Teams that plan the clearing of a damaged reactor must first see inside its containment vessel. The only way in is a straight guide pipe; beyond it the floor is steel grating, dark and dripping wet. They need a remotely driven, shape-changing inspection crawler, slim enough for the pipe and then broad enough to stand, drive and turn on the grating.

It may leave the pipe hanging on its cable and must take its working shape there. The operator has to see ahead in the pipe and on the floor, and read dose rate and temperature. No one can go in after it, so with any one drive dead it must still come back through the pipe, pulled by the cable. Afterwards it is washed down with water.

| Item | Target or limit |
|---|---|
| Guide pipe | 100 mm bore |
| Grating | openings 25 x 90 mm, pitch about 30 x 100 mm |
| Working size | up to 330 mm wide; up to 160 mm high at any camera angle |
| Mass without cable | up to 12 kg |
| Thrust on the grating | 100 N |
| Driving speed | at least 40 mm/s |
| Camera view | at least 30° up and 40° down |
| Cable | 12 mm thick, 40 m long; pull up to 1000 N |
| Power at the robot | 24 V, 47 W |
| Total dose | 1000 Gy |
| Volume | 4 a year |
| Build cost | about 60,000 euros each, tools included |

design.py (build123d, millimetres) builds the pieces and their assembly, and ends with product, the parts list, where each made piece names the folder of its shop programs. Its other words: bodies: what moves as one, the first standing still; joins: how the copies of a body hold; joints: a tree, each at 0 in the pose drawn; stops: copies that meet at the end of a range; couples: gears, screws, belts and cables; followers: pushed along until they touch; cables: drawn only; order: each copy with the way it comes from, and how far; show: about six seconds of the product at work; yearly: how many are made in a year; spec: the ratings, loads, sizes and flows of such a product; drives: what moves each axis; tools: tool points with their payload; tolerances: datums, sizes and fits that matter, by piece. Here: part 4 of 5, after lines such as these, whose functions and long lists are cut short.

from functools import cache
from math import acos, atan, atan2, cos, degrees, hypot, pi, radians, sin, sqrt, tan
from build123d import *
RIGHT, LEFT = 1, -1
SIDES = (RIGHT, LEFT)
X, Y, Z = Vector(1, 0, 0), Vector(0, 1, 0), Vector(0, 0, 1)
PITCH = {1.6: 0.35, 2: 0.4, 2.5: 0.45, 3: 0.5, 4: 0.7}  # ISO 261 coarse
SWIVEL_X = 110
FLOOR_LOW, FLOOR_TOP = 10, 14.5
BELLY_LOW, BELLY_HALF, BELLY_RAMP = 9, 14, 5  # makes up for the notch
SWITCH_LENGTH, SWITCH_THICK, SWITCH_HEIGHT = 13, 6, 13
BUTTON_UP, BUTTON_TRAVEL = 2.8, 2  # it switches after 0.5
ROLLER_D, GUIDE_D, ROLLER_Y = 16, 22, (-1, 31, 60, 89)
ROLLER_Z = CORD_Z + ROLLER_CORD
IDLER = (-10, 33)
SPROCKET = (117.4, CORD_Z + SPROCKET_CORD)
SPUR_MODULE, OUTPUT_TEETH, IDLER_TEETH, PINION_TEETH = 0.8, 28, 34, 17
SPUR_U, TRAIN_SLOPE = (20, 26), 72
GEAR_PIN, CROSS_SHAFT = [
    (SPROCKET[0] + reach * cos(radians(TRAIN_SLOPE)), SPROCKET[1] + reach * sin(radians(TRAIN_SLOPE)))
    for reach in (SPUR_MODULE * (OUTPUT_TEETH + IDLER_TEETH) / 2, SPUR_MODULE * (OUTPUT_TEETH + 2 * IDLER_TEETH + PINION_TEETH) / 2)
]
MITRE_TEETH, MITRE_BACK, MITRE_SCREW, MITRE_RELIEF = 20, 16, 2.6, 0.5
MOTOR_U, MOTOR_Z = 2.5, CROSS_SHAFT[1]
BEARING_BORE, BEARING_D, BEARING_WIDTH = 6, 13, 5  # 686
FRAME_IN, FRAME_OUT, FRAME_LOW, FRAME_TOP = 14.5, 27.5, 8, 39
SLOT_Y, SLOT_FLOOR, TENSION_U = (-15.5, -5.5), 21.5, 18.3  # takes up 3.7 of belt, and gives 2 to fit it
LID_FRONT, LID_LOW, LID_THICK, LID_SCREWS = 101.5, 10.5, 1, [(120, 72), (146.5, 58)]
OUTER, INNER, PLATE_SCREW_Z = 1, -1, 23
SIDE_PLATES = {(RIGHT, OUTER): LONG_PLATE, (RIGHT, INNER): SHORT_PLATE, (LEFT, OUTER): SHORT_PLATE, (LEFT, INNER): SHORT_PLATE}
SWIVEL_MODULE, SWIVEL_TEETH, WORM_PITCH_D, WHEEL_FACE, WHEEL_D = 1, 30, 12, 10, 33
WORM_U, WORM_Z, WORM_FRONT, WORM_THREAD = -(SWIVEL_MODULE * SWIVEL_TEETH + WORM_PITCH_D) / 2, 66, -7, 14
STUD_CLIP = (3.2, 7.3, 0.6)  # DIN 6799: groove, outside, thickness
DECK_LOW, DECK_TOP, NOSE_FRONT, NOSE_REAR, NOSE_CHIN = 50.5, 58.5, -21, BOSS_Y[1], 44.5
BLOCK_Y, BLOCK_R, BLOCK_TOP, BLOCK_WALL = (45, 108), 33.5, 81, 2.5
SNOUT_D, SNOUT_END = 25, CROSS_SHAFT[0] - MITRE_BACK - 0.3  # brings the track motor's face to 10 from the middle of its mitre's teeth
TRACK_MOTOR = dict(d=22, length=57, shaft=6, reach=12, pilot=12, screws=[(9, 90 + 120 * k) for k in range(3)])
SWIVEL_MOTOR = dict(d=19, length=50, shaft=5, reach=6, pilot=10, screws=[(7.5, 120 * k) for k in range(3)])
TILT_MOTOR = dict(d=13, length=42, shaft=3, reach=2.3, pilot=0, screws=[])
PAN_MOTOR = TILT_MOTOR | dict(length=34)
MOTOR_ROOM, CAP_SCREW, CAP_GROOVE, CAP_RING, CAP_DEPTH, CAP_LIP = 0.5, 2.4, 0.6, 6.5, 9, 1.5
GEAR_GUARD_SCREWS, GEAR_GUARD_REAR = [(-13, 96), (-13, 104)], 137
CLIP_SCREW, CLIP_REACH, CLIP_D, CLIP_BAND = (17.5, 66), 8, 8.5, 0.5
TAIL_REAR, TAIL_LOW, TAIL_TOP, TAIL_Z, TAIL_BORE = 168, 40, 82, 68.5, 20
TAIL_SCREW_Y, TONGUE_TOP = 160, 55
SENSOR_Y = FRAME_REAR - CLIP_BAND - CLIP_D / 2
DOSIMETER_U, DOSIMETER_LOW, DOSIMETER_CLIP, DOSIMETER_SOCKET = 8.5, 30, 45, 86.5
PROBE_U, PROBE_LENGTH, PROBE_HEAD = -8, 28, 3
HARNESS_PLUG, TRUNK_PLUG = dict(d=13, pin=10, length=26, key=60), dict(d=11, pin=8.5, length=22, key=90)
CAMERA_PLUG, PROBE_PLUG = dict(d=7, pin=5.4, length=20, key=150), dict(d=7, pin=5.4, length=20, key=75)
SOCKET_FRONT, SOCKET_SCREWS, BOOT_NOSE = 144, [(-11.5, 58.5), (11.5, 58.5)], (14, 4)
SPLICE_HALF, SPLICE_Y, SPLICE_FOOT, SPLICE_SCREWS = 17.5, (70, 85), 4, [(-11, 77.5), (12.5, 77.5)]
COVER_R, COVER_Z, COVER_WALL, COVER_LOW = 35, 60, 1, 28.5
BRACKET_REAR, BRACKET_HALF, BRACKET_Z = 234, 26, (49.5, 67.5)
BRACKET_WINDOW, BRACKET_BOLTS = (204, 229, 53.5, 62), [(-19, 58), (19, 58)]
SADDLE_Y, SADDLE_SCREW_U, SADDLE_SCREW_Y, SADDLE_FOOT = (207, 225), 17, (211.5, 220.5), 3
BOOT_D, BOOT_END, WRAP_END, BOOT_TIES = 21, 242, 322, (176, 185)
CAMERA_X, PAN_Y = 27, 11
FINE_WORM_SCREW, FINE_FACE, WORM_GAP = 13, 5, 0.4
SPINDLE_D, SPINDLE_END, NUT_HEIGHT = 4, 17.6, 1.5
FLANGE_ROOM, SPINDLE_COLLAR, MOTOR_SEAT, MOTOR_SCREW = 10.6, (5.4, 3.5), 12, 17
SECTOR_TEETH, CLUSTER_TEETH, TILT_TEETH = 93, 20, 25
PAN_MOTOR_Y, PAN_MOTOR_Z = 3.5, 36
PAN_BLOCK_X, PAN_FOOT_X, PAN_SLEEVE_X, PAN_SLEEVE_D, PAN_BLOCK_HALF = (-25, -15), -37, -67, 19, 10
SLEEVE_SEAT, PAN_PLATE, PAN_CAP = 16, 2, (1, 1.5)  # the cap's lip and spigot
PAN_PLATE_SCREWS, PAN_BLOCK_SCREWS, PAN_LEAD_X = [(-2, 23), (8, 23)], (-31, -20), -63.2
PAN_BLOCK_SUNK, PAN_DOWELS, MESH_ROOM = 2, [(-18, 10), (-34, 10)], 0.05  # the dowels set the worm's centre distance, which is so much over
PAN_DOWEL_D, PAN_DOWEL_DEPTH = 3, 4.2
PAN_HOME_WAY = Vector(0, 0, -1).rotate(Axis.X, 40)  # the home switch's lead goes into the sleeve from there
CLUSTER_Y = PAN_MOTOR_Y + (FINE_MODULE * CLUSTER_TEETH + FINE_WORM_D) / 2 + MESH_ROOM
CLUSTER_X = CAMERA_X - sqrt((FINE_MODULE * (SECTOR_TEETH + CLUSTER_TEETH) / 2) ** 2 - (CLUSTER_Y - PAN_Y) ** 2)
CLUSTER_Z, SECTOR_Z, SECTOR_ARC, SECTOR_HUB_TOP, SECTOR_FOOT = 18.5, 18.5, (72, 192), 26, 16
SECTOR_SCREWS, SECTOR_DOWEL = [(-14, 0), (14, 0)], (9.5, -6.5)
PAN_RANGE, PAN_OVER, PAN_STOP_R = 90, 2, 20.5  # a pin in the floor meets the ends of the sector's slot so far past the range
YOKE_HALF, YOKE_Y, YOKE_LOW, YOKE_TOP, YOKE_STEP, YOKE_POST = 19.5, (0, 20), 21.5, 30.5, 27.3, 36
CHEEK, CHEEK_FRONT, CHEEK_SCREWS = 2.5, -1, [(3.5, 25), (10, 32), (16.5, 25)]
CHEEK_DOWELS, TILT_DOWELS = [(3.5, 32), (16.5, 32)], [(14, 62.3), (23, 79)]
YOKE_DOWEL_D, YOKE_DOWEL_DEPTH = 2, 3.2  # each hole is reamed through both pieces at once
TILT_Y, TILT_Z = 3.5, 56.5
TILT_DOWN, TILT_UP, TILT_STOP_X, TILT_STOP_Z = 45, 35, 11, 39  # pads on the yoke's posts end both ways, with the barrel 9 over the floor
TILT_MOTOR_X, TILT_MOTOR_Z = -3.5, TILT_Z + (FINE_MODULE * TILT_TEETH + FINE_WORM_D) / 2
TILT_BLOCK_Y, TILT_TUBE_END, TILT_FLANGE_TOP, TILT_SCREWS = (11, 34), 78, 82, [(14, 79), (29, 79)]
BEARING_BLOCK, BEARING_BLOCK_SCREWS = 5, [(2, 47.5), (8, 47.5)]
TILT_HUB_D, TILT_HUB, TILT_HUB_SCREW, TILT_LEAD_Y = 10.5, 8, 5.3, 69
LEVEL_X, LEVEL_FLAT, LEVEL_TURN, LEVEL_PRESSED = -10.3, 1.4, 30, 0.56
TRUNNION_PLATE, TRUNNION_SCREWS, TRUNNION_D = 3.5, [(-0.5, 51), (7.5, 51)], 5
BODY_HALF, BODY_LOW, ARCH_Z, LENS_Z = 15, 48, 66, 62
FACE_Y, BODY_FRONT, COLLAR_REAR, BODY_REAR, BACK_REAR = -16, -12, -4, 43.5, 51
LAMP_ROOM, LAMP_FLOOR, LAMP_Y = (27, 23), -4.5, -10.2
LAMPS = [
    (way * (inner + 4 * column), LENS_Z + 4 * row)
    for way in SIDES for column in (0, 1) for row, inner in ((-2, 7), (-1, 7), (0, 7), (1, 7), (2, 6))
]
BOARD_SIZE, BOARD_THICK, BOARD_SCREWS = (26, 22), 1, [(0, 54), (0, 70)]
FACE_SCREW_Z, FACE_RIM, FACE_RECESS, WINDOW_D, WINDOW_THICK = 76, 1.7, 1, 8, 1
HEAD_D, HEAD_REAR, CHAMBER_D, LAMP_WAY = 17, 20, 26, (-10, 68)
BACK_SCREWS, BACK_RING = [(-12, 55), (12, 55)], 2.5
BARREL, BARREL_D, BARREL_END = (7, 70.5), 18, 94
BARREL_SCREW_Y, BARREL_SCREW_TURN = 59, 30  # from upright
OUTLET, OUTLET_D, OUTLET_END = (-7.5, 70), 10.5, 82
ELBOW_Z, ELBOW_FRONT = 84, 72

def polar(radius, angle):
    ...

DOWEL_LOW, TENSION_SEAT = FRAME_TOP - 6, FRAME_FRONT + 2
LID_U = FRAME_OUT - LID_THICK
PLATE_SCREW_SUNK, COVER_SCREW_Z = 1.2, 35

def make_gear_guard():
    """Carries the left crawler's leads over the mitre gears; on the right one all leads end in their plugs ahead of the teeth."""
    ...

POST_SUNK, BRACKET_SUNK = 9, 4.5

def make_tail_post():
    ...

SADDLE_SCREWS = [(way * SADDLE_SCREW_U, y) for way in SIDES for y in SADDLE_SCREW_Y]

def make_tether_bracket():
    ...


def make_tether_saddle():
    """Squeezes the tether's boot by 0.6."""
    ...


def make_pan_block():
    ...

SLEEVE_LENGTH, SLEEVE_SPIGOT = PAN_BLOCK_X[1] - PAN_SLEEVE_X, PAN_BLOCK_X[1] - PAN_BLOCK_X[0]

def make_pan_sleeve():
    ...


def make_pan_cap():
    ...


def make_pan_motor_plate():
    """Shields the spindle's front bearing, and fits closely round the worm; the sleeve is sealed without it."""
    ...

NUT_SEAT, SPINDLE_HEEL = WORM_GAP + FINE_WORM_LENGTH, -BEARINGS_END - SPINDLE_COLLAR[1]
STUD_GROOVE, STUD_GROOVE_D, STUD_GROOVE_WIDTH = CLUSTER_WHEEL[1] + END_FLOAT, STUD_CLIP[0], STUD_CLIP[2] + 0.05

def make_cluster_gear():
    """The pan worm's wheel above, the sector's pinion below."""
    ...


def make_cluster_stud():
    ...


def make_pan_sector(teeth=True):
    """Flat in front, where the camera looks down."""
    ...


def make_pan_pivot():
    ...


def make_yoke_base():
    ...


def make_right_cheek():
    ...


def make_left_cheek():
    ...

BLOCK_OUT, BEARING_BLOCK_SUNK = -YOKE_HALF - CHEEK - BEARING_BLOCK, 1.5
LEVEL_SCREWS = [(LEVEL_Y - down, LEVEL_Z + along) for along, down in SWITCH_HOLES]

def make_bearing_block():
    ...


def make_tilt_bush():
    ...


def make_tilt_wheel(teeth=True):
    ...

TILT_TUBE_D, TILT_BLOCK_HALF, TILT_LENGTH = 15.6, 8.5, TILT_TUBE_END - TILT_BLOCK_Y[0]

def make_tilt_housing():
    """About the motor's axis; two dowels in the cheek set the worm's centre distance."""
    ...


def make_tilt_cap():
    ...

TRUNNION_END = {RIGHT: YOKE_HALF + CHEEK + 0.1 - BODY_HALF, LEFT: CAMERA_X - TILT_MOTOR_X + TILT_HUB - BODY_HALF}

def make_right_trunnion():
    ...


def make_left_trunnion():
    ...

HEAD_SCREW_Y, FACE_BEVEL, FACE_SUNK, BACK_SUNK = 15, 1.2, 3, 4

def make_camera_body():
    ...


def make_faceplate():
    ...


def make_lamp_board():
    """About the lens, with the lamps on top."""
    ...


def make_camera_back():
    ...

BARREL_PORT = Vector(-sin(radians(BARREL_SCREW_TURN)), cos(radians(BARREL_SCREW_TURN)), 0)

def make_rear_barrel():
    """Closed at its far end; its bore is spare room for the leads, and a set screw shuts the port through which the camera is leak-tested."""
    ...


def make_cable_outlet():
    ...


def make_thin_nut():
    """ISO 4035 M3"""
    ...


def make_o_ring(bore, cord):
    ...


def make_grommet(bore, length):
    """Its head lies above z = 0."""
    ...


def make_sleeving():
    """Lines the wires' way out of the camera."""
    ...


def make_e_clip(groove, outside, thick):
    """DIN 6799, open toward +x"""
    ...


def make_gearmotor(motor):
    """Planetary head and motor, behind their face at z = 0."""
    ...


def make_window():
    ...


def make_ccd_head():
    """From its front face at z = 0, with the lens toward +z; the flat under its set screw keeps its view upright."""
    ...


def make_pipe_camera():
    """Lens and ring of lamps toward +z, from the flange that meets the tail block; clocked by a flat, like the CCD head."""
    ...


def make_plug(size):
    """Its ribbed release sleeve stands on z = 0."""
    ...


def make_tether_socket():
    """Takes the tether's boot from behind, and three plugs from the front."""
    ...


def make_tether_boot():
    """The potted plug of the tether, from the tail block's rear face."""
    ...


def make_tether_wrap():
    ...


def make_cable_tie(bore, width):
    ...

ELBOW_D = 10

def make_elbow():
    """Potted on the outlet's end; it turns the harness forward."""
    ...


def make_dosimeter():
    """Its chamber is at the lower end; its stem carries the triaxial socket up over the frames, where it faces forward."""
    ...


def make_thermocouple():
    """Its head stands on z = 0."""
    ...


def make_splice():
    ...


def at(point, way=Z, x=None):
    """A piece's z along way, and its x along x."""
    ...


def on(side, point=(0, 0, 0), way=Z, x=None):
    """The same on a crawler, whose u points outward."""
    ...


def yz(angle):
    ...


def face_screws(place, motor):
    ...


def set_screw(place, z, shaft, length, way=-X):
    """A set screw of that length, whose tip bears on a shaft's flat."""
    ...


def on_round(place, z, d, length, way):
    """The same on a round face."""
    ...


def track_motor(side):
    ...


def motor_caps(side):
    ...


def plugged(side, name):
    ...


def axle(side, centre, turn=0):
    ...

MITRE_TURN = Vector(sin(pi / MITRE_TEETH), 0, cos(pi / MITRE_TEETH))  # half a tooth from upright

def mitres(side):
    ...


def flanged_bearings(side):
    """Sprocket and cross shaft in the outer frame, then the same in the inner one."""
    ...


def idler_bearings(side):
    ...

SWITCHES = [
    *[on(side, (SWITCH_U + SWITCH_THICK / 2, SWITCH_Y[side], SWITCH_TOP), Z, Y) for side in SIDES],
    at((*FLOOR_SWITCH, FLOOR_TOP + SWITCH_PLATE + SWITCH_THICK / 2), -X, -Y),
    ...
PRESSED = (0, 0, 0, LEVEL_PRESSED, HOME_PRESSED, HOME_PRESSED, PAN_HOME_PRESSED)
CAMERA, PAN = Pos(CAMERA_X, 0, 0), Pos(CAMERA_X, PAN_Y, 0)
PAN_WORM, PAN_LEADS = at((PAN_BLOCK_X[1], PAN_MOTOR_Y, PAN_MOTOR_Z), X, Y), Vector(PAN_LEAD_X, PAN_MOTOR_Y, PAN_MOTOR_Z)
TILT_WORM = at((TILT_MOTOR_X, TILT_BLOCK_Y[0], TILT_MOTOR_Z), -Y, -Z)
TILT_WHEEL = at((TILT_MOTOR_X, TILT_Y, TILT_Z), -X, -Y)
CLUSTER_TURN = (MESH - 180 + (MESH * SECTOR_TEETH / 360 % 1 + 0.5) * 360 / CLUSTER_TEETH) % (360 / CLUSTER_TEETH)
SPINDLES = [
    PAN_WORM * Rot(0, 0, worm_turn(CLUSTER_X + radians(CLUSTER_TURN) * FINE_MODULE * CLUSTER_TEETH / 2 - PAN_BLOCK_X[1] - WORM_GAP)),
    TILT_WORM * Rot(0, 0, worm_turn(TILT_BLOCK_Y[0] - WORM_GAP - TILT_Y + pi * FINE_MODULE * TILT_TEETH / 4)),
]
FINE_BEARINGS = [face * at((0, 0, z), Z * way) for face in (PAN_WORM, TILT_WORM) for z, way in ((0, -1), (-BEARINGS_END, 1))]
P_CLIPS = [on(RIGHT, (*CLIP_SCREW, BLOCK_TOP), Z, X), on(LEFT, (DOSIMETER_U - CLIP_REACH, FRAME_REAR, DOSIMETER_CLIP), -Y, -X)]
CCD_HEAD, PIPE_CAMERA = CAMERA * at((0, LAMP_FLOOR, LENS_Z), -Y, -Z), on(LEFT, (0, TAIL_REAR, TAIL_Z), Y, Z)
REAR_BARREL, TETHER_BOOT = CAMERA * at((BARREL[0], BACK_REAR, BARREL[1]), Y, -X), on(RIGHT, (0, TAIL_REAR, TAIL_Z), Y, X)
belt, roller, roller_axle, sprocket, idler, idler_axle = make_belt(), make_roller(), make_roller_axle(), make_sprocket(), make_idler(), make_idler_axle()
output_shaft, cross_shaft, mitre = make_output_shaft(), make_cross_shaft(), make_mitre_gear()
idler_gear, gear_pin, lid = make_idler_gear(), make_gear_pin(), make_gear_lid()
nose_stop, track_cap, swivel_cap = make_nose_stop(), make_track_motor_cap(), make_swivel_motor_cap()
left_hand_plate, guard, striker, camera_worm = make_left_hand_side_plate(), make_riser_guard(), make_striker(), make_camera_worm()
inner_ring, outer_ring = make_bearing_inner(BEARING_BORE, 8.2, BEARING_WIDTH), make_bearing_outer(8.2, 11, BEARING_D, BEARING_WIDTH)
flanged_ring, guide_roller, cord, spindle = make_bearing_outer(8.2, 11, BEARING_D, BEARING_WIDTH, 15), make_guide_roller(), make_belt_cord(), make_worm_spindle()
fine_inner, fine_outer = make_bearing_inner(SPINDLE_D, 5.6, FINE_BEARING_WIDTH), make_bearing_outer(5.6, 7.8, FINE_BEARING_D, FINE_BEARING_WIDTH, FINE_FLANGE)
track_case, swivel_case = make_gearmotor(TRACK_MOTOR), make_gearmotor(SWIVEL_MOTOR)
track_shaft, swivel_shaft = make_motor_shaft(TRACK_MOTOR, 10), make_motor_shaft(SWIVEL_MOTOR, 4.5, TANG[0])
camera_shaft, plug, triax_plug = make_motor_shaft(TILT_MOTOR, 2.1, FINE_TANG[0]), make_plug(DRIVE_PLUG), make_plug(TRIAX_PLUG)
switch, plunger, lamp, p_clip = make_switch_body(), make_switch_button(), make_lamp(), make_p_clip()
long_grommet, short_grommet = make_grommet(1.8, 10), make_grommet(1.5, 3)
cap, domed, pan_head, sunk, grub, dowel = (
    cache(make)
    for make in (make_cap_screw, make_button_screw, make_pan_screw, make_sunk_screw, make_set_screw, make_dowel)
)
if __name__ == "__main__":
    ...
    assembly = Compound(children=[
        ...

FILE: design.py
        *[on(side, (way * COVER_R, y, COVER_SCREW_Z), X * way) * domed(2.5, 6) for (side, way), plate in SIDE_PLATES.items() for y in plate["cover"]],  # Cover screw
        # the tracks
        *[Pos(side * SWIVEL_X, 0, 0) * belt for side in SIDES],  # Belt
        *[Pos(side * SWIVEL_X, 0, 0) * cord for side in SIDES],  # Belt cord
        *[axle(side, (ROLLER_Y[0], ROLLER_Z)) * roller for side in SIDES],  # Roller
        *[axle(side, (y, ROLLER_Z)) * guide_roller for side in SIDES for y in ROLLER_Y[1:]],  # Guide roller
        *[axle(side, (y, ROLLER_Z)) * roller_axle for side in SIDES for y in ROLLER_Y],  # Roller axle
        *[axle(side, IDLER) * idler for side in SIDES],  # Idler
        *[axle(side, IDLER) * idler_axle for side in SIDES],  # Idler axle
        *[place * inner_ring for side in SIDES for place in idler_bearings(side)],  # Idler bearing inner
        *[place * outer_ring for side in SIDES for place in idler_bearings(side)],  # Idler bearing outer
        *[on(side, (way * TENSION_U, TENSION_SEAT, IDLER[1]), -Y) * cap(2.5, 10) for side in SIDES for way in SIDES],  # Tension screw
        *[axle(side, SPROCKET, TRAIN_SLOPE) * sprocket for side in SIDES],  # Sprocket
        *[set_screw(axle(side, SPROCKET, TRAIN_SLOPE), 0, BEARING_BORE, 8, X) * grub(4, 8) for side in SIDES],  # Sprocket set screw
        *[axle(side, SPROCKET, TRAIN_SLOPE) * output_shaft for side in SIDES],  # Output shaft
        *[axle(side, GEAR_PIN, TRAIN_SLOPE + 180 / IDLER_TEETH) * idler_gear for side in SIDES],  # Idler gear
        *[axle(side, GEAR_PIN) * gear_pin for side in SIDES],  # Gear pin
        *[axle(side, CROSS_SHAFT, TRAIN_SLOPE + 180) * cross_shaft for side in SIDES],  # Cross shaft
        *[place * inner_ring for side in SIDES for place in flanged_bearings(side)],  # Flanged bearing inner
        *[place * flanged_ring for side in SIDES for place in flanged_bearings(side)],  # Flanged bearing outer
        *[at((side * (SWIVEL_X + LID_U + LID_THICK / 2) - LID_THICK / 2, 0, 0), X, Y) * lid for side in SIDES],  # Gear lid
        *[on(side, (FRAME_OUT, *place), X) * pan_head(2, 4) for side in SIDES for place in LID_SCREWS],  # Lid screw
        *[place * mitre for side in SIDES for place in mitres(side)],  # Mitre gear
        *[set_screw(place, MITRE_SCREW, BEARING_BORE, 4, X) * grub(3, 4) for side in SIDES for place in mitres(side)],  # Mitre set screw
        *[track_motor(side) * track_case for side in SIDES],  # Track motor
        *[on(side, (MOTOR_U, SNOUT_END - BLOCK_WALL, MOTOR_Z), Y, -MITRE_TURN) * track_shaft for side in SIDES],  # Track motor shaft
        *[place * Pos(0, 0, BLOCK_WALL) * sunk(2, 6) for side in SIDES for place in face_screws(track_motor(side), TRACK_MOTOR)],  # Track motor screw
        *[motor_caps(side)[0] * track_cap for side in SIDES],  # Track motor cap
        *[motor_caps(side)[1] * swivel_cap for side in SIDES],  # Swivel motor cap
        *[motor_caps(side)[0] * Pos(0, 0, CAP_RING) * make_o_ring(20, 1.5) for side in SIDES],  # Track cap O-ring
        *[motor_caps(side)[1] * Pos(0, 0, CAP_RING) * make_o_ring(17, 1.5) for side in SIDES],  # Swivel cap O-ring
        *[at((place * Pos(0, 0, CAP_SCREW)).position + Z * ((motor["d"] + MOTOR_ROOM) / 2 - CAP_GROOVE + 3)) * grub(2, 3) for side in SIDES for place, motor in zip(motor_caps(side), (TRACK_MOTOR, SWIVEL_MOTOR))],  # Cap set screw
        *[place * at((0, 0, -CAP_LIP), -Z) * long_grommet for side in SIDES for place in motor_caps(side)],  # Cap grommet
        on(LEFT, (0, 0, BLOCK_TOP + LID_THICK), -Z, X) * make_gear_guard(),  # Gear guard-1
        *[on(LEFT, (*place, BLOCK_TOP + LID_THICK)) * pan_head(2, 4) for place in GEAR_GUARD_SCREWS],  # Gear guard screw
        # sensors and tether
        *[place * p_clip for place in P_CLIPS],  # P-clip
        *[place * Pos(0, 0, 2 * CLIP_BAND) * domed(2.5, 5) for place in P_CLIPS],  # Clip screw
        on(LEFT, (DOSIMETER_U, SENSOR_Y, 0), Z, -X) * make_dosimeter(),  # Dosimeter-1
        on(LEFT, (PROBE_U, SENSOR_Y, TONGUE_TOP)) * make_grommet(1.8, TONGUE_TOP - DECK_LOW),  # Probe grommet-1
        on(LEFT, (PROBE_U, SENSOR_Y, TONGUE_TOP + 1)) * make_thermocouple(),  # Thermocouple-1
        PIPE_CAMERA * make_pipe_camera(),  # Pipe camera-1
        Pos(-SWIVEL_X, 0, 0) * make_splice(),  # Splice-1
        *[on(LEFT, (*place, BLOCK_TOP + SPLICE_FOOT)) * cap(2, 8) for place in SPLICE_SCREWS],  # Splice screw
        Pos(SWIVEL_X, 0, 0) * make_tether_socket(),  # Tether socket-1
        *[on(RIGHT, (u, SOCKET_FRONT, z), -Y) * cap(2, 12) for u, z in SOCKET_SCREWS],  # Socket screw
        *[plugged(side, "drive") * plug for side in SIDES],  # Plug
        *[plugged(side, "dose") * triax_plug for side in SIDES],  # Triax plug
        plugged(RIGHT, "harness") * make_plug(HARNESS_PLUG),  # Harness plug-1
        plugged(LEFT, "trunk") * make_plug(TRUNK_PLUG),  # Trunk plug-1
        plugged(LEFT, "camera") * make_plug(CAMERA_PLUG),  # Camera plug-1
        plugged(LEFT, "heat") * make_plug(PROBE_PLUG),  # Probe plug-1
        Pos(SWIVEL_X, 0, 0) * make_tail_post(),  # Tail post-1
        Pos(SWIVEL_X, 0, 0) * make_tether_bracket(),  # Tether bracket-1
        Pos(SWIVEL_X, 0, 0) * make_tether_saddle(),  # Tether saddle-1
        *[on(RIGHT, (u, TAIL_REAR + BRACKET_SUNK, z), -Y) * cap(4, 25) for u, z in BRACKET_BOLTS],  # Bracket screw
        *[on(RIGHT, (u, y, BRACKET_Z[1] + SADDLE_FOOT)) * cap(3, 8) for u, y in SADDLE_SCREWS],  # Saddle screw
        TETHER_BOOT * make_tether_boot(),  # Tether boot-1
        on(RIGHT, (0, BOOT_END, TAIL_Z), Y) * make_tether_wrap(),  # Tether wrap-1
        *[on(RIGHT, (0, y - 2.4, TAIL_Z), Y) * make_cable_tie(BOOT_D, 4.8) for y in BOOT_TIES],  # Boot tie
        # the pan drive
        Location() * make_pan_block(),  # Pan block-1
        PAN_WORM * make_pan_sleeve(),  # Pan sleeve-1
        PAN_WORM * Pos(0, 0, -SLEEVE_LENGTH) * make_pan_cap(),  # Pan cap-1
        at(PAN_LEADS + Y * (PAN_SLEEVE_D / 2), Y) * short_grommet,  # Pan grommet-1
        Location() * make_pan_motor_plate(),  # Pan motor plate-1
        PAN_WORM * Pos(0, 0, -MOTOR_SEAT) * make_gearmotor(PAN_MOTOR),  # Pan motor-1
        SPINDLES[0] * Pos(0, 0, -MOTOR_SEAT) * camera_shaft,  # Pan motor shaft-1
        *[on_round(face, -MOTOR_SCREW, TILT_MOTOR["d"], 2, way) * grub(2, 2) for face, way in ((PAN_WORM, X), (TILT_WORM, -Y))],  # Motor set screw
        *[place * spindle for place in SPINDLES],  # Worm spindle
        *[place * fine_inner for place in FINE_BEARINGS],  # Spindle bearing inner
        *[place * fine_outer for place in FINE_BEARINGS],  # Spindle bearing outer
        *[place * Pos(0, 0, WORM_GAP) * camera_worm for place in SPINDLES],  # Camera worm
        *[set_screw(place, WORM_GAP + FINE_WORM_SCREW, SPINDLE_D, 2) * grub(2, 2) for place in SPINDLES],  # Worm set screw
        *[place * Pos(0, 0, NUT_SEAT) * make_thin_nut() for place in SPINDLES],  # Spindle nut
        *[at((PAN_BLOCK_X[1] + PAN_PLATE, *place), X) * domed(2.5, 6) for place in PAN_PLATE_SCREWS],  # Motor plate screw
        *[at((x, PAN_MOTOR_Y, FLOOR_LOW + PAN_BLOCK_SUNK), -Z) * domed(3, 8) for x in PAN_BLOCK_SCREWS],  # Pan block screw
        *[Pos(*place, FLOOR_LOW + 0.1) * dowel(PAN_DOWEL_D, 8) for place in PAN_DOWELS],  # Pan block dowel
        Location((CLUSTER_X, CLUSTER_Y, 0), CLUSTER_TURN) * make_cluster_gear(),  # Cluster gear-1
        Pos(CLUSTER_X, CLUSTER_Y, 0) * make_cluster_stud(),  # Cluster stud-1
        Location((CLUSTER_X, CLUSTER_Y, STUD_GROOVE + 0.02), -90) * make_e_clip(*STUD_CLIP),  # Stud clip-1
        PAN * Pos(-PAN_STOP_R, 0, FLOOR_LOW + 0.5) * dowel(3, 10),  # Pan stop pin-1
        PAN * make_pan_pivot(),  # Pan pivot-1
        PAN * at((0, 0, BELLY_LOW), -Z) * sunk(4, 10),  # Pan pivot screw-1
        # the yoke and the tilt drive
        PAN * make_pan_sector(),  # Pan sector-1
        *[PAN * at((*place, SECTOR_Z), -Z) * sunk(2.5, 6) for place in SECTOR_SCREWS],  # Sector screw
        PAN * Pos(*SECTOR_DOWEL, YOKE_LOW - 1.5) * dowel(2, 5),  # Sector dowel-1
        CAMERA * make_yoke_base(),  # Yoke base-1
        CAMERA * make_right_cheek(),  # Right cheek-1
        CAMERA * make_left_cheek(),  # Left cheek-1
        *[CAMERA * at((way * (YOKE_HALF + CHEEK), *place), X * way) * domed(2.5, 6) for way in SIDES for place in CHEEK_SCREWS],  # Cheek screw
        *[CAMERA * at((way * (YOKE_HALF + CHEEK), *place), -X * way) * dowel(YOKE_DOWEL_D, 5) for way in SIDES for place in CHEEK_DOWELS],  # Cheek dowel
        *[CAMERA * at((-YOKE_HALF, *place), -X) * dowel(YOKE_DOWEL_D, 5) for place in TILT_DOWELS],  # Tilt dowel
        *[at((LEVEL_X - SWITCH_THICK / 2, *place), -X) * pan_head(2, 10) for place in LEVEL_SCREWS],  # Level switch screw
        CAMERA * make_bearing_block(),  # Bearing block-1
        CAMERA * at((BLOCK_OUT, TILT_Y, TILT_Z), X) * make_tilt_bush(),  # Tilt bush-1
        *[CAMERA * at((BLOCK_OUT + BEARING_BLOCK_SUNK, *place), -X) * cap(2, 6) for place in BEARING_BLOCK_SCREWS],  # Bearing block screw
        Pos(TILT_MOTOR_X, 0, TILT_MOTOR_Z) * make_tilt_housing(),  # Tilt housing-1
        at((TILT_MOTOR_X, TILT_TUBE_END, TILT_MOTOR_Z), -Y) * make_tilt_cap(),  # Tilt cap-1
        at((TILT_MOTOR_X, TILT_TUBE_END + 1.5, TILT_MOTOR_Z), Y) * long_grommet,  # Cap grommet
        at((TILT_MOTOR_X, TILT_TUBE_END - 20, TILT_MOTOR_Z), Y) * make_cable_tie(TILT_TUBE_D, 2.5),  # Tilt tie-1
        *[CAMERA * at((-YOKE_HALF, *place), X) * pan_head(2, 6) for place in TILT_SCREWS],  # Tilt housing screw
        at((TILT_MOTOR_X, TILT_LEAD_Y, TILT_MOTOR_Z - TILT_TUBE_D / 2), -Z) * short_grommet,  # Pan grommet-2
        at(PAN_LEADS + PAN_HOME_WAY * (PAN_SLEEVE_D / 2), PAN_HOME_WAY) * short_grommet,  # Pan grommet-3
        TILT_WORM * Pos(0, 0, -MOTOR_SEAT) * make_gearmotor(TILT_MOTOR),  # Tilt motor-1
        SPINDLES[1] * Pos(0, 0, -MOTOR_SEAT) * camera_shaft,  # Tilt motor shaft-1
        TILT_WHEEL * make_tilt_wheel(),  # Tilt wheel-1
        set_screw(TILT_WHEEL, TILT_HUB_SCREW, TRUNNION_D, 3, X) * grub(2.5, 3),  # Tilt wheel set screw-1
        # the camera
        CAMERA * make_camera_body(),  # Camera body-1
        CAMERA * at((BODY_HALF, TILT_Y, TILT_Z), X, -Y) * make_right_trunnion(),  # Right trunnion-1
        CAMERA * at((-BODY_HALF, TILT_Y, TILT_Z), -X, -Y) * make_left_trunnion(),  # Left trunnion-1
        *[CAMERA * at((way * (BODY_HALF + TRUNNION_PLATE), *place), X * way) * sunk(2, 8) for way in SIDES for place in TRUNNION_SCREWS],  # Trunnion screw
        CAMERA * at((BODY_HALF + TRUNNION_END[RIGHT], TILT_Y, TILT_Z), X) * domed(3, 4),  # Trunnion end screw-1
        CAMERA * make_faceplate(),  # Faceplate-1
        CAMERA * at((0, FACE_Y + FACE_RECESS + WINDOW_THICK, LENS_Z), -Y) * make_window(),  # Window-1
        CAMERA * at((0, FACE_Y + FACE_SUNK, FACE_SCREW_Z), -Y) * cap(2, 5),  # Faceplate screw-1
        CAMERA * at((0, LAMP_Y + BOARD_THICK, LENS_Z), -Y, X) * make_lamp_board(),  # Lamp board-1
        *[CAMERA * at((x, LAMP_Y, z), -Y) * lamp for x, z in LAMPS],  # LED
        *[CAMERA * at((x, LAMP_Y + BOARD_THICK, z), Y) * pan_head(1.6, 3) for x, z in BOARD_SCREWS],  # Board screw
        CCD_HEAD * make_ccd_head(),  # CCD head-1
        set_screw(CCD_HEAD, LAMP_FLOOR - HEAD_SCREW_Y, HEAD_D, 4, X) * grub(3, 4),  # Head set screw-1
        CAMERA * make_camera_back(),  # Camera back-1
        CAMERA * at((0, BODY_REAR - BACK_RING, ARCH_Z), Y) * make_o_ring(23.5, 1.5),  # Camera O-ring-1
        *[CAMERA * at((x, BACK_REAR - BACK_SUNK, z), Y) * cap(2, 8) for x, z in BACK_SCREWS],  # Back screw
        REAR_BARREL * make_rear_barrel(),  # Rear barrel-1
        REAR_BARREL * at(BARREL_PORT * (BARREL_D / 2 - 0.2) + Z * (BARREL_SCREW_Y - BACK_REAR), BARREL_PORT) * grub(2, 3),  # Barrel set screw-1
        CAMERA * at((OUTLET[0], BACK_REAR, OUTLET[1]), Y) * make_cable_outlet(),  # Cable outlet-1
        CAMERA * at((OUTLET[0], 0, OUTLET[1]), Y) * make_sleeving(),  # Outlet sleeve-1
        CAMERA * Pos(OUTLET[0], 0, OUTLET[1]) * make_elbow(),  # Elbow-1
        CAMERA * at((OUTLET[0], ELBOW_FRONT - 3, ELBOW_Z), Y) * make_cable_tie(ELBOW_D, 2.5),  # Elbow tie-1
    ])


# ---------------------------------------------------------------- Product
STEEL, FREE, HARD = "stainless steel 304", "stainless steel 303", "stainless steel 420"
BRASS, SHEET_BRASS, BRONZE = "brass C360", "brass C260", "phosphor bronze"
MADE = {
    STEEL: [
        "Link", "Right link stop", "Left link stop", "Striker plate", "Striker bracket", "Switch plate", "Right outer frame", "Right inner frame",
        "Left outer frame", "Left inner frame", "Right nose", "Left nose", "Right motor block", "Left motor block", "Nose stop", "Tail block",
        "Gear lid", "Gear guard", "Tail post", "Tether bracket", "Tether saddle", "Yoke base", "Bearing block", "Camera body", "Faceplate",
        "Camera back", "Sensor block", "Home switch plate",
    ],
    FREE: [
        "Swivel pivot", "Roller axle", "Idler", "Idler axle", "Sprocket", "Gear pin", "Track motor cap", "Swivel motor cap", "Camera worm",
        "Cluster stud", "Pan pivot", "Tilt housing", "Tilt cap", "Right trunnion", "Left trunnion", "Rear barrel", "Cable outlet", "Worm spindle",
        "Worm collar",
    ],
    HARD: ["Output shaft", "Cross shaft", "Swivel worm"],
    BRASS: [
        "Wire bridge", "Striker", "Long side plate", "Right hand side plate", "Left hand side plate", "Pan block", "Pan sleeve", "Pan cap", "Pan sector",
    ],
    SHEET_BRASS: ["Harness clamp", "Trunk clamp", "Riser guard", "Right cover", "Left cover", "Pan motor plate", "Right cheek", "Left cheek"],
    BRONZE: ["Swivel bush", "Roller", "Guide roller", "Idler gear", "Cluster gear", "Tilt bush", "Tilt wheel"],
    "rubber EPDM": ["Belt"],
    "FR4": ["Lamp board"],
}
LOOK = {
    STEEL: "stainless steel", FREE: "stainless steel", HARD: "stainless steel", BRASS: "brass", SHEET_BRASS: "brass",
    BRONZE: "bronze", "rubber EPDM": "black rubber", "FR4": "green plastic",
}
STANDARD = {  # all in A2 stainless; screws are set with medium thread-locker, which also seals those that open into a sealed room
    "ISO4762 M2x5": ["Faceplate screw"],
    "ISO4762 M2x6": ["Bearing block screw"],
    "ISO4762 M2x8": ["Splice screw", "Back screw"],
    "ISO4762 M2x12": ["Socket screw"],
    "ISO4762 M2.5x10": ["Tension screw"],
    "ISO4762 M3x8": ["Saddle screw"],
    "ISO4762 M3x10": ["Link stop screw", "Nose stop screw"],
    "ISO4762 M3x20": ["Tail screw"],
    "ISO4762 M3x30": ["Frame screw"],
    "ISO4762 M3x35": ["Post screw"],
    "ISO4762 M4x25": ["Bracket screw"],
    "ISO7380 M2.5x5": ["Clip screw"],
    "ISO7380 M2.5x6": ["Switch plate screw", "Cover screw", "Motor plate screw", "Cheek screw"],
    "ISO7380 M3x4": ["Trunnion end screw"],
    "ISO7380 M3x8": ["Pan block screw"],
    "ISO7380 M4x12": ["Side plate screw"],
    "ISO7045 M1.6x3": ["Board screw"],
    "ISO7045 M2x4": ["Clamp screw", "Guard screw", "Lid screw", "Gear guard screw"],
    "ISO7045 M2x5": ["Striker plate screw"],
    "ISO7045 M2x6": ["Striker screw", "Tilt housing screw", "Home plate screw"],
    "ISO7045 M2x8": ["Pan striker screw", "Floor switch screw"],
    "ISO7045 M2x10": ["Nose switch screw", "Level switch screw", "Home switch screw"],
    "ISO10642 M2x6": ["Swivel motor screw", "Track motor screw"],
    "ISO10642 M2x8": ["Bridge screw", "Trunnion screw"],
    "ISO10642 M2.5x6": ["Sector screw"],
    "ISO10642 M4x10": ["Pan pivot screw"],
    "ISO10642 M4x12": ["Pivot screw"],
    "ISO4035 M3": ["Spindle nut"],
    "ISO4026 M2x2": ["Worm set screw", "Motor set screw"],
    "ISO4026 M2x3": ["Cap set screw", "Barrel set screw"],
    "ISO4026 M2.5x3": ["Tilt wheel set screw"],
    "ISO4026 M3x4": ["Tail set screw", "Mitre set screw", "Head set screw"],
    "ISO4026 M4x8": ["Sprocket set screw"],
    "ISO2338 2x5": ["Sector dowel", "Cheek dowel", "Tilt dowel"],
    "ISO2338 3x8": ["Pan block dowel"],
    "ISO2338 3x10": ["Pan stop pin"],
    "ISO2338 3x22": ["Home pin"],
    "ISO2338 4x10": ["Frame dowel"],
    "DIN6799 3.2": ["Stud clip"],
    "BEARING 686": ["Idler bearing inner", "Idler bearing outer"],
}


def thread(d, pitch, start, end, male=False):
    return {"male": male, "d": d, "pitch": pitch, "from": list(start), "to": list(end)}

def unit(name, finish, material, grams, **more):
    return {"bought": name, "finish": finish, "material": material, "grams": grams, **more}


def gearmotor(piece, name, motor, grams):
    """With a sealed shaft; it is bedded in silicone sealant."""
    face = [thread(2, PITCH[2], (*polar(*screw), 0), (*polar(*screw), -4.5)) for screw in motor["screws"]]
    return {
        piece: unit(name, "stainless steel", "steel", grams, threads=face),
        f"{piece} shaft": unit(name, "stainless steel", "steel", round(0.006 * motor["shaft"] ** 2 * (motor["reach"] + 6), 1)),
    }


SWITCH_NAME, BEARING_NAME = "sealed microswitch 30 V 0.1 A with potted leads", "flanged ball bearing F686-2RS, stainless, 6 x 13 x 5"
THRUST_NAME, FINE_NAME = "thrust ball bearing F8-14M, stainless, 8 x 14 x 4", "flanged ball bearing F684-2RS, stainless, 4 x 9 x 4"
pieces = {
    name: {"folder": name.lower().replace(" ", "_"), "material": material, "finish": LOOK[material]}
    for material, names in MADE.items() for name in names
}
pieces |= {name: {"bought": size, "material": STEEL, "finish": "stainless steel"} for size, names in STANDARD.items() for name in names}
pieces |= {
    **gearmotor("Track motor", "brushed DC motor 22 mm, 24 V 10 W, with planetary gearbox 157:1 on ball bearings, 1 N m, 150 N radial at 10 mm", TRACK_MOTOR, 135),
    **gearmotor("Swivel motor", "brushed DC motor 19 mm, 24 V 11 W, with three-stage high-torque planetary gearbox 231:1, 1.6 N m", SWIVEL_MOTOR, 86),
    **gearmotor("Pan motor", "brushed DC motor 13 mm, 24 V 1.5 W, with planetary gearbox 35:1, 0.04 N m", PAN_MOTOR, 26),
    **gearmotor("Tilt motor", "brushed DC motor 13 mm, 24 V 1.5 W, with planetary gearbox 131:1, 0.12 N m", TILT_MOTOR, 30),
    "Swivel wheel": unit("stock worm wheel, module 1, 30 teeth, throated, aluminium bronze CuAl10Ni5Fe4", "bronze", BRONZE, 48),
    # these shear at 22 N m, and with the friction under the pivot's screw a swivel lets go at about 27, before teeth, cups or collar suffer:
    # after a dead motor, the pipe's rim folds it at 550 to 820 N on the tether, whose anchor bears 1000. The pan has no release of its own
    "Wheel dowel": {"bought": "ISO2338 2.5x8", "material": BRASS, "finish": "brass"},
    "Flush screw": unit(
        "slotted countersunk screw DIN 963 M4 x 12", "stainless steel", STEEL, 1.3, threads=[thread(4, PITCH[4], (0, 0, -12), (0, 0, -2.5), male=True)],
    ),
    "Pivot ring": unit("round wire snap ring DIN 7993 A8", "stainless steel", "stainless spring steel 301", 0.1, flexible=True),
    "Worm pin": unit("heavy-duty coiled spring pin ISO 8748 2 x 12, martensitic stainless", "stainless steel", HARD, 0.25),
    "Belt cord": unit("aramid cord 0.8, dipped, wound endless in one layer 22 wide", "#d8c050 plastic", "fabric", 6),
    "Spindle bearing inner": unit(FINE_NAME, "stainless steel", HARD, 0.3),
    "Spindle bearing outer": unit(FINE_NAME, "stainless steel", HARD, 0.8),
    "Flanged bearing inner": unit(BEARING_NAME, "stainless steel", HARD, 1),
    "Flanged bearing outer": unit(BEARING_NAME, "stainless steel", HARD, 2),
    # the swivels' bearings, bushes and worms, and all gears, are packed with a waterproof, radiation-resistant grease with MoS2
    "Front needle bearing": unit("drawn cup needle bearing HK0810, 8 x 12 x 10, corrosion-proofed", "stainless steel", "steel", 3),
    "Needle bearing": unit("drawn cup needle bearing HK0808, 8 x 12 x 8, corrosion-proofed", "stainless steel", "steel", 2.7),
    "Thrust bearing cage": unit(THRUST_NAME, "stainless steel", HARD, 1.7),
    "Thrust bearing washer": unit(THRUST_NAME, "stainless steel", HARD, 0.9),
    # a stock gear's hub is faced back and tapped before it is fitted
    "Mitre gear": unit(
        "stock mitre gear, module 1, 20 teeth, bore 6, hardened stainless", "stainless steel", HARD, 10,
        threads=[thread(3, PITCH[3], (3, 0, MITRE_SCREW), (7, 0, MITRE_SCREW))],
    ),
    "Limit switch": unit(SWITCH_NAME, "black plastic", "PBT-GF30", 2),
    "Switch button": unit(SWITCH_NAME, "#e0482c plastic", "PBT-GF30", 0.1),
    "Track cap O-ring": {"bought": "ORING 20x1.5", "material": "rubber EPDM"},
    "Swivel cap O-ring": {"bought": "ORING 17x1.5", "material": "rubber EPDM"},
    "Camera O-ring": {"bought": "ORING 23.5x1.5", "material": "rubber EPDM"},
    "Cap grommet": unit("sleeve grommet 1.8 x 3.5 x 10", "black rubber", "rubber EPDM", 0.1),
    "Pan grommet": unit("sleeve grommet 1.5 x 3.5 x 3", "black rubber", "rubber EPDM", 0.1),
    "Probe grommet": unit("sleeve grommet 1.8 x 3.5 x 4.5", "black rubber", "rubber EPDM", 0.1),
    "Lead sleeve": unit("heat-shrink sleeving 4", "black rubber", "silicone", 0.1),
    "Outlet sleeve": unit("silicone sleeving 4.4 x 5", "black rubber", "silicone", 0.2),
    "LED": unit("white LED 3 mm, 3.1 V 20 mA, leads cropped", "white plastic", "PC", 0.1),
    "Window": unit("non-browning glass disc 8 x 1, coated", "#141c30 glass", "glass", 0.2),
    "CCD head": unit("radiation-tolerant CCD camera head 17 mm with lens, 12 V 1 W, remote control unit", "black plastic", "aluminium 6061-T6", 14),
    "Pipe camera": unit("sealed CCD pipe camera 20 mm with LED ring, 12 V 1.5 W", "black plastic", STEEL, 30),
    "Dosimeter": unit("miniature ion chamber dosimeter 8.5 on a stem, 300 V, to 1000 Sv/h, with angled triaxial socket", "stainless steel", STEEL, 14),
    "Thermocouple": unit("sheathed type K thermocouple sensor, 2 mm", "stainless steel", STEEL, 1),
    "Splice": unit("potted splice block with four sealed, coded sockets, 2 A", "black plastic", "PBT-GF30", 8),
    "Plug": unit("sealed push-pull plug 8, keyed 120 degrees, 7 ways, 30 V 2 A", "black plastic", "PBT-GF30", 2),
    "Triax plug": unit("sealed push-pull triaxial plug 7, keyed 180 degrees, 500 V", "stainless steel", STEEL, 4),
    "Harness plug": unit("sealed push-pull plug 13, keyed 60 degrees, 30 ways, 30 V 1 A", "black plastic", "PBT-GF30", 6),
    "Trunk plug": unit("sealed push-pull plug 11, keyed 90 degrees, 13 ways, 30 V 2 A", "black plastic", "PBT-GF30", 4),
    "Camera plug": unit("sealed push-pull plug 7, keyed 150 degrees, 4 ways, 30 V 2 A", "black plastic", "PBT-GF30", 1.5),
    "Probe plug": unit("sealed push-pull plug 7, keyed 75 degrees, 2 ways with type K contacts", "green plastic", "PBT-GF30", 1.5),
    "Tether socket": unit("potted socket block, 36 ways at 30 V 4 A and a guarded triaxial one at 500 V", "black plastic", "PBT-GF30", 16),
    "P-clip": unit("stainless P-clip 8.5 mm", "stainless steel", STEEL, 1),
    "Tether boot": unit("potted tether connector, 36 cores at 30 V 4 A and a triaxial one at 500 V, with steel anchor flange for 1 kN and rubber boot", "black rubber", "rubber EPDM", 55),
    "Tether wrap": unit("polyimide tape wrap", "#b4500f plastic", "PET", 10),  # PET stands for polyimide
    "Elbow": unit("potted right-angle cable connector, 8 ways", "stainless steel", STEEL, 9),
    "Boot tie": unit("PEEK cable tie 4.8 mm", "#d2bc8a plastic", "PA6", 0.6),  # PA6 stands for PEEK
    "Tilt tie": unit("cable tie 2.5 mm", "white plastic", "PA6", 0.2),
    "Elbow tie": unit("cable tie 2.5 mm", "white plastic", "PA6", 0.2),
}

NAME = {RIGHT: "right", LEFT: "left"}


def copies(name, count, first=1):
    return [f"{name}-{first + k}" for k in range(count)]


def own(side, name, count=1):
    """A crawler's share of the copies; the right one's come first."""
    return copies(name, count, 1 if side == RIGHT else count + 1)


def one(side, name):
    return own(side, name)[0]


def mine(side, name):
    """The crawler's handed piece."""
    return f"{NAME[side].title()} {name}-1"


def rollers(side):
    return own(side, "Roller") + own(side, "Guide roller", len(ROLLER_Y) - 1)


def spot(side, u, y, z):
    return [side * (SWIVEL_X + u), y, z]


PLATE_COPY = {
    (RIGHT, OUTER): "Long side plate-1", (RIGHT, INNER): "Left hand side plate-1", (LEFT, OUTER): "Left hand side plate-2",
    (LEFT, INNER): "Right hand side plate-1",
}
ON_CRAWLER = {
    "Frame dowel": 4, "Frame screw": 8, "Nose stop": 1, "Nose stop screw": 2, "Limit switch": 1, "Nose switch screw": 2, "Swivel bush": 1,
    "Tail set screw": 1, "Belt cord": 1,
    "Side plate screw": 4, "Cover screw": 6, "Belt": 1, "Roller axle": 4, "Idler axle": 1, "Idler bearing inner": 2, "Tension screw": 2,
    "Gear pin": 1, "Flanged bearing outer": 4,
    "Front needle bearing": 1, "Needle bearing": 1, "Thrust bearing cage": 2, "Home switch screw": 2, "Plug": 1, "Triax plug": 1,
    "Gear lid": 1, "Lid screw": 2, "Track motor": 1, "Track motor screw": 3, "Swivel motor": 1, "Swivel motor screw": 3, "Track motor cap": 1,
    "Swivel motor cap": 1,
    "Track cap O-ring": 1, "Swivel cap O-ring": 1, "Cap set screw": 2, "Cap grommet": 2, "P-clip": 1, "Clip screw": 1,
}
ON_TAIL = {
    RIGHT: {
        "Tail post": 1, "Post screw": 4, "Tether bracket": 1, "Bracket screw": 2, "Tether saddle": 1, "Saddle screw": 4, "Tether boot": 1,
        "Tether wrap": 1, "Boot tie": 2, "Tail block": 1, "Tether socket": 1, "Socket screw": 2, "Harness plug": 1, "Flush screw": 1,
    },
    LEFT: {
        "Sensor block": 1, "Tail screw": 4, "Dosimeter": 1, "Thermocouple": 1, "Probe grommet": 1, "Pipe camera": 1, "Splice": 1, "Splice screw": 2,
        "Gear guard": 1, "Gear guard screw": 2, "Trunk plug": 1, "Camera plug": 1, "Probe plug": 1,
    },
}
HOME_SWITCH = {RIGHT: 5, LEFT: 6}  # among the limit switches
ON_YOKE = {
    "Pan sector": 1, "Sector screw": 2, "Sector dowel": 1, "Yoke base": 1, "Right cheek": 1, "Left cheek": 1, "Cheek screw": 6, "Bearing block": 1,
    "Tilt bush": 1, "Bearing block screw": 2,
    "Tilt housing": 1, "Tilt cap": 1, "Tilt tie": 1, "Tilt housing screw": 2, "Tilt motor": 1, "Pan striker screw": 1, "Cheek dowel": 4, "Tilt dowel": 2,
    "Level switch screw": 2,
}
ON_CAMERA = {
    "Camera body": 1, "Right trunnion": 1, "Left trunnion": 1, "Trunnion screw": 4, "Trunnion end screw": 1, "Tilt wheel": 1,
    "Tilt wheel set screw": 1, "Faceplate": 1, "Window": 1, "Faceplate screw": 1,
    "Lamp board": 1, "LED": len(LAMPS), "Board screw": 2, "CCD head": 1, "Head set screw": 1, "Camera back": 1, "Camera O-ring": 1, "Back screw": 2,
    "Rear barrel": 1, "Barrel set screw": 1, "Cable outlet": 1, "Outlet sleeve": 1, "Elbow": 1, "Elbow tie": 1,
}


def all_of(counts):
    return [copy for name, count in counts.items() for copy in copies(name, count)]


def hinge(name, parent, point, axis, **more):
    return {"name": name, "type": "hinge", "on": parent, "moves": more.pop("moves", name), "at": list(point), "axis": list(axis), **more}


def button(name, parent, k):
    place, travel = Plane(SWITCHES[k]), [0 - PRESSED[k], BUTTON_TRAVEL - PRESSED[k]]
    return {"name": name, "type": "slide", "on": parent, "moves": name, "at": list(place.origin), "axis": list(-place.z_dir), "range": travel}


def worm_set(k, motor):
    """What turns with the pan worm (1) or the tilt worm (2)."""
    turning = [f"{piece}-{k}" for piece in ("Camera worm", "Worm set screw", "Worm spindle", "Spindle nut")]
    return [*turning, f"{motor} motor shaft-1", *copies("Spindle bearing inner", 2, 2 * k - 1)]


def geared(follower, driver, ratio, *between):
    return {"follows": follower, "drive": driver, "ratio": ratio, "between": list(between)}


bodies = {
    "link": ["Link-1"],
    "yoke": [*all_of(ON_YOKE), "Striker-3", "Cap grommet-5", "Pan grommet-2", "Motor set screw-2", "Limit switch-4", *copies("Spindle bearing outer", 2, 3)],
    "camera": all_of(ON_CAMERA),
    "cluster": ["Cluster gear-1"],
    "pan worm": worm_set(1, "Pan"),
    "tilt worm": worm_set(2, "Tilt"),
    "pan switch": ["Switch button-3"],
    "level switch": ["Switch button-4"],
    "pan home switch": ["Switch button-7"],
}
joints = [
    hinge("pan", "link", (CAMERA_X, PAN_Y, FLOOR_TOP), Z, moves="yoke", range=[0, PAN_RANGE]),
    hinge("tilt", "yoke", (CAMERA_X, TILT_Y, TILT_Z), -X, moves="camera", range=[-TILT_DOWN, TILT_UP]),
    hinge("cluster", "link", (CLUSTER_X, CLUSTER_Y, CLUSTER_Z), Z),
    hinge("pan worm", "link", PAN_WORM.position, X),
    hinge("tilt worm", "yoke", TILT_WORM.position, Y),
    button("pan switch", "link", 2),
    button("level switch", "yoke", 3),
    button("pan home switch", "link", 6),
]
couples = [
    geared("cluster", "pan", -SECTOR_TEETH / CLUSTER_TEETH, "Cluster gear-1", "Pan sector-1"),
    geared("pan worm", "cluster", -CLUSTER_TEETH, "Camera worm-1", "Cluster gear-1"),
    geared("tilt worm", "tilt", -TILT_TEETH, "Camera worm-2", "Tilt wheel-1"),
]
followers = [
    {"joint": "pan switch", "between": ["Switch button-3", "Striker-3"], "toward": -1},
    {"joint": "level switch", "between": ["Switch button-4", "Tilt wheel-1"], "toward": -1},
    {"joint": "pan home switch", "between": ["Switch button-7", "Left cheek-1"], "toward": -1},
]
drives = [  # each peak is set by its bridge's current limit; no axis has a brake: the worms lock themselves, and a track's motor is shorted
    {"joint": "pan", "by": ["Pan motor-1", "Pan motor shaft-1"], "rated": 1, "peak": 1.5, "speed": 15},
    {"joint": "tilt", "by": ["Tilt motor-1", "Tilt motor shaft-1"], "rated": 0.5, "peak": 0.6, "speed": 15},
]
joins = [
    ["Cluster stud-1", "Link-1", "press"], ["Stud clip-1", "Cluster stud-1", "snap"], ["Pan sleeve-1", "Pan block-1", "press"],
    ["Pan stop pin-1", "Link-1", "press"], *[[pin, "Yoke base-1", "press"] for pin in copies("Cheek dowel", 4)],
    *[[pin, "Tilt housing-1", "press"] for pin in copies("Tilt dowel", 2)],
    *[[pin, "Link-1", "press"] for pin in (*copies("Pan block dowel", 2), *copies("Home pin", 2))],
    ["Pan grommet-1", "Pan sleeve-1", "press"], ["Pan grommet-3", "Pan sleeve-1", "press"], ["Cap grommet-5", "Tilt cap-1", "press"],
    ["Tilt bush-1", "Bearing block-1", "press"], ["Tilt tie-1", "Tilt housing-1", "tie"],
    ["Window-1", "Faceplate-1", "glue"], ["Outlet sleeve-1", "Cable outlet-1", "glue"], ["Elbow-1", "Cable outlet-1", "glue"],
    ["Elbow tie-1", "Elbow-1", "tie"],
    ["Rear barrel-1", "Camera back-1", "press"], ["Cable outlet-1", "Camera back-1", "press"],
    ["Tether wrap-1", "Tether boot-1", "glue"], *[[tie, "Tether boot-1", "tie"] for tie in copies("Boot tie", 2)],
    ["P-clip-2", "Dosimeter-1", "clamp"], ["Probe grommet-1", "Sensor block-1", "press"], ["Thermocouple-1", "Probe grommet-1", "press"],
    ["Pan grommet-2", "Tilt housing-1", "press"], ["Triax plug-2", "Dosimeter-1", "press"],
    *[[plug, "Splice-1", "press"] for plug in ("Plug-2", "Trunk plug-1", "Camera plug-1", "Probe plug-1")],
    *[[plug, "Tether socket-1", "press"] for plug in ("Plug-1", "Triax plug-1", "Harness plug-1")],
    *[[f"Spindle bearing outer-{k}", "Pan sleeve-1" if k < 3 else "Tilt housing-1", "press"] for k in range(1, 5)],
    *[[led, "Lamp board-1", "solder"] for led in copies("LED", len(LAMPS))],
    # silicone sealant, which lets go for service
    ["Tilt cap-1", "Tilt housing-1", "glue"], ["Pan cap-1", "Pan sleeve-1", "glue"], ["Faceplate-1", "Camera body-1", "glue"],
    ["Tilt motor-1", "Tilt housing-1", "glue"], ["Pan motor-1", "Pan sleeve-1", "glue"],
    *[[one(side, "Gear lid"), mine(side, "outer frame"), "glue"] for side in SIDES],
    *[[led, "Faceplate-1", "glue"] for led in copies("LED", len(LAMPS))],
]
stops = [{"joint": "tilt", "at": end, "between": ["Camera body-1", "Yoke base-1"]} for end in (-TILT_DOWN, TILT_UP)]
for side in SIDES:
    name, inner, outer = NAME[side], own(side, "Flanged bearing inner", 4), own(side, "Flanged bearing outer", 4)
    crawler, track, swivel = f"{name} crawler", f"{name} track", f"{name} swivel"
    mitre_pair, mitre_screws = own(side, "Mitre gear", 2), own(side, "Mitre set screw", 2)
    frames = [mine(side, "outer frame"), mine(side, "inner frame")]
    bodies |= {
        crawler: [*frames, *[mine(side, piece) for piece in ("nose", "motor block", "cover")], PLATE_COPY[side, OUTER], PLATE_COPY[side, INNER],
                  *[copy for piece, count in ON_CRAWLER.items() for copy in own(side, piece, count)], *all_of(ON_TAIL[side]),
                  f"Limit switch-{HOME_SWITCH[side]}"],
        f"{name} worm": [*[one(side, piece) for piece in ("Swivel worm", "Worm collar", "Worm pin", "Swivel motor shaft")], *own(side, "Thrust bearing washer", 2)],
        f"{name} sprocket": [*[one(side, piece) for piece in ("Sprocket", "Sprocket set screw", "Output shaft")], inner[0], inner[2]],
        f"{name} idler gear": [one(side, "Idler gear")],
        f"{name} cross shaft": [one(side, "Cross shaft"), mitre_pair[1], mitre_screws[1], inner[1], inner[3]],
        f"{name} motor mitre": [one(side, "Track motor shaft"), mitre_pair[0], mitre_screws[0]],
        f"{name} idler": [one(side, "Idler"), *own(side, "Idler bearing outer", 2)],
        **{f"{name} roller {k + 1}": [copy] for k, copy in enumerate(rollers(side))},
        f"{name} switch": [one(side, "Switch button")],
        f"{name} home switch": [f"Switch button-{HOME_SWITCH[side]}"],
    }
    joints += [
        hinge(swivel, "link", spot(side, 0, 0, WORM_Z), -Z * side, moves=crawler, range=[0, 90]),
        hinge(f"{name} worm", crawler, spot(side, WORM_U, 0, WORM_Z), Y),
        hinge(track, crawler, spot(side, 0, *SPROCKET), X, moves=f"{name} sprocket"),
        hinge(f"{name} idler gear", crawler, spot(side, SPUR_U[0], *GEAR_PIN), X),
        hinge(f"{name} cross shaft", crawler, spot(side, 0, *CROSS_SHAFT), X),
        hinge(f"{name} motor mitre", crawler, spot(side, MOTOR_U, SNOUT_END, MOTOR_Z), Y),
        hinge(f"{name} idler", crawler, spot(side, 0, *IDLER), X),
        *[hinge(f"{name} roller {k + 1}", crawler, spot(side, 0, y, ROLLER_Z), X) for k, y in enumerate(ROLLER_Y)],
        button(f"{name} switch", crawler, side == LEFT),
        button(f"{name} home switch", crawler, HOME_SWITCH[side] - 1),
    ]
    couples += [
        geared(f"{name} worm", swivel, SWIVEL_TEETH, one(side, "Swivel worm"), one(side, "Swivel wheel")),
        geared(f"{name} idler gear", track, -OUTPUT_TEETH / IDLER_TEETH, one(side, "Idler gear"), one(side, "Output shaft")),
        geared(f"{name} cross shaft", f"{name} idler gear", -IDLER_TEETH / PINION_TEETH, one(side, "Cross shaft"), one(side, "Idler gear")),
        geared(f"{name} motor mitre", f"{name} cross shaft", -side, *mitre_pair),
        *[
            {"follows": wheel, "drive": track, "between": [bodies[wheel][0], one(side, "Sprocket")], "belt": one(side, "Belt")}
            for wheel in bodies if wheel == f"{name} idler" or wheel.startswith(f"{name} roller")
        ],
    ]
    followers += [
        {"joint": f"{name} switch", "between": [one(side, "Switch button"), one(side, "Striker")], "toward": -1},
        {"joint": f"{name} home switch", "between": [*bodies[f"{name} home switch"], one(side, "Home pin")], "toward": -1},
    ]
    stops += [
        {"joint": swivel, "at": 0, "between": [mine(side, "nose"), "Link-1"]},
        {"joint": swivel, "at": 90, "between": [one(side, "Nose stop"), mine(side, "link stop")]},
    ]
    drives += [  # a swivel's 0.42 A give 7.8 mN m, and 1.17 N m after the gearbox (65%); the worm makes that 15 N m at friction 0.1, 17 at 0.08 and 12 at 0.15
        {"joint": swivel, "by": [one(side, "Swivel motor"), one(side, "Swivel motor shaft")], "rated": 13, "peak": 15, "speed": 8.2},
        {"joint": track, "by": [one(side, "Track motor"), one(side, "Track motor shaft")], "rated": 1.4, "peak": 2.1, "speed": 150},
    ]
    joins += [
        [one(side, "Swivel bush"), mine(side, "nose"), "press"], [one(side, "Gear pin"), frames[0], "press"],
        [one(side, "Belt"), one(side, "Belt cord"), "overmould"],
        [own(side, "Cap grommet", 2)[0], one(side, "Track motor cap"), "press"],
        [own(side, "Cap grommet", 2)[1], one(side, "Swivel motor cap"), "press"],
        *[[ring, seat, "press"] for ring, seat in zip(outer, [frames[0]] * 2 + [frames[1]] * 2)],
        *[[one(side, cup), mine(side, "nose"), "press"] for cup in ("Front needle bearing", "Needle bearing")],
        *[[one(side, "Worm pin"), one(side, piece), "press"] for piece in ("Swivel worm", "Worm collar")],
        [one(side, "Pivot ring"), one(side, "Swivel pivot"), "snap"],
        *[[ring, one(side, "Idler"), "press"] for ring in own(side, "Idler bearing outer", 2)],
        # the inner rings are push fits, which come off by hand when a belt is changed
        *[[ring, one(side, shaft), "press"] for ring, shaft in zip(inner, ["Output shaft", "Cross shaft"] * 2)],
        *[[ring, one(side, "Idler axle"), "press"] for ring in own(side, "Idler bearing inner", 2)],
    ]


def put(what, way=None, travel=20, **more):
    step = {"put": [what] if isinstance(what, str) else list(what), **more}
    return step | {"from": list(way), "travel": travel} if way else step


def group(name, *steps):
    return {"group": name, "steps": list(steps)}


def crawler_order(side):
    name, out = NAME[side], X * side
    each = lambda piece, count=1: own(side, piece, count)
    bearing = lambda kind, count, k: [each(f"{kind} bearing {ring}", count)[k] for ring in ("inner", "outer")]
    thrust = lambda k: [each(f"Thrust bearing {ring}", 2)[k] for ring in ("cage", "washer")]
    mitre_pair, mitre_screws, frame_screws = each("Mitre gear", 2), each("Mitre set screw", 2), each("Frame screw", 8)
    tail = [
        group("socket", put("Tail block-1"), put("Tether socket-1", -Y, 40), put(copies("Socket screw", 2), -Y)), put("@socket", Y, 50),
        put("Tether boot-1", Y, 30), put(each("Tail set screw"), Z), put("Boot tie-1", in_place="tied"), put("Boot tie-2", in_place="tied"),
        group("anchor", put("Tail post-1"), put("Tether bracket-1", Y), put(copies("Bracket screw", 2), -Y, 30)),
        put("@anchor", Y, 160), put(copies("Post screw", 4), Y, 50), put("Tether saddle-1", Z, 30), put(copies("Saddle screw", 4), Z),
        put("Tether wrap-1", in_place="wound"), put(["Plug-1", "Triax plug-1", "Harness plug-1"], -Y, 5), put("P-clip-1", Z), put("Clip screw-1", Z),
    ] if side == RIGHT else [
        put("Gear guard-1", Z), put(copies("Gear guard screw", 2), Z),
        group(
            "sensors", put("Sensor block-1"), put("P-clip-2", -Y), put("Dosimeter-1", Z, 60), put("Clip screw-2", -Y),
            put("Probe grommet-1", Z), put("Thermocouple-1", Z, 40),
        ),
        put("@sensors", Y, 50), put(copies("Tail screw", 4), Y, 30), put("Pipe camera-1", Y, 30), put(each("Tail set screw"), Z), put("Splice-1", Z),
        put(copies("Splice screw", 2), Z), put(["Plug-2", "Trunk plug-1", "Triax plug-2"], -Y, 5), put(["Camera plug-1", "Probe plug-1"], Y, 5),
    ]
    return group(
        f"{name} crawler",
        put(mine(side, "outer frame")), put(each("Frame dowel", 4), Z), put(bearing("Flanged", 4, 0), -out), put(bearing("Flanged", 4, 1), -out),
        # both shafts are pressed in while the frame is bare, with a sleeve behind their bearing's inner ring
        put(each("Gear pin"), out), put(each("Output shaft"), out, 50), put(each("Cross shaft"), out, 50), put(each("Sprocket"), -out, 40),
        put(each("Sprocket set screw"), yz(TRAIN_SLOPE), 25),
        put(each("Roller axle", 4), -out), put(each("Roller"), -out, 40),
        group(
            f"{name} idler", put(each("Idler axle")), put(each("Idler"), out, 40), put(bearing("Idler", 2, 0), out),
            put(bearing("Idler", 2, 1), -out),
        ),
        group(
            f"{name} belt", put(each("Belt cord")), put(each("Belt"), in_place="poured"), put(f"@{name} idler", yz(-25)),
            put(rollers(side)[1:], path=[list(Z * 4), list(out * 30)]),
        ),
        put(f"@{name} belt", -out, 45),
        group(
            f"{name} motors", put(mine(side, "motor block")),
            put(each("Track motor") + each("Track motor shaft"), -Y, 95), put(each("Track motor screw", 3), Y), put(mitre_pair[0], Y),
            put(mitre_screws[0], MITRE_TURN + X * (side - 1) * MITRE_TURN.X),
            put(each("Swivel motor") + each("Swivel motor shaft"), Y, 85), put(each("Swivel motor screw", 3), -Y),
            *[step for motor, way in (("Track", -Y), ("Swivel", Y)) for step in (
                group(f"{name} {motor.lower()} cap", put(each(f"{motor} motor cap")), put(each(f"{motor} cap O-ring"), -way)), put(f"@{name} {motor.lower()} cap", way))],
            put(each("Cap grommet", 2)[0], -Y), put(each("Cap grommet", 2)[1], Y), put(each("Cap set screw", 2), Z),
        ),
        put(f"@{name} motors", Z, 50), put(frame_screws[4::2], -Z, 45), put(mitre_pair[1], -out, 40),
        group(f"{name} inner frame", put(mine(side, "inner frame")), put(bearing("Flanged", 4, 2), out), put(bearing("Flanged", 4, 3), out)),
        # it comes up against the motor block's underside, and slides along that onto shafts and axles
        put(f"@{name} inner frame", path=[list(-out * 8), list(-Z * 3), list(-out * 25)]),
        put(frame_screws[5::2], -Z, 45), put(mitre_screws[1], yz(TRAIN_SLOPE)), put(each("Tension screw", 2), -Y),
        group(
            f"{name} nose", put(mine(side, "nose")), put(each("Swivel bush"), -Z), put(each("Front needle bearing"), -Y), put(each("Needle bearing"), Y),
            put([f"{part}-{HOME_SWITCH[side]}" for part in ("Limit switch", "Switch button")], Z), put(each("Home switch screw", 2), -Y),
            put(each("Swivel pivot"), -Z, 40), put(each("Swivel wheel"), Z), put(each("Pivot ring"), Z), put(each("Wheel dowel", 2), Z),
            put(thrust(0), Z), put(thrust(1), Z), put(each("Worm collar"), Z),
            put(each("Swivel worm"), -Y, 70, lead=pi * SWIVEL_MODULE, at=spot(side, WORM_U, 0, WORM_Z)), put(each("Worm pin"), Z),
            put(each("Nose stop"), -Y), put(each("Nose stop screw", 2), -Y), put(each("Limit switch") + each("Switch button"), out),
            put(each("Nose switch screw", 2), out),
        ),
        put(f"@{name} nose", Z, 30), put(frame_screws[:4], -Z, 45),
        put(each("Idler gear"), out), put(each("Gear lid"), out), put(each("Lid screw", 2), out),
        *tail,
        *[
            step
            for k, flank in enumerate((OUTER, INNER)) for step in (
                put(PLATE_COPY[side, flank], out * flank), put(each("Side plate screw", 4)[2 * k:2 * k + 2], out * flank),
            )
        ],
        *[put("Flush screw-1", out)] * (side == RIGHT),
    )


def turned_to(place, way):
    return (place * Pos(way)).position - place.position
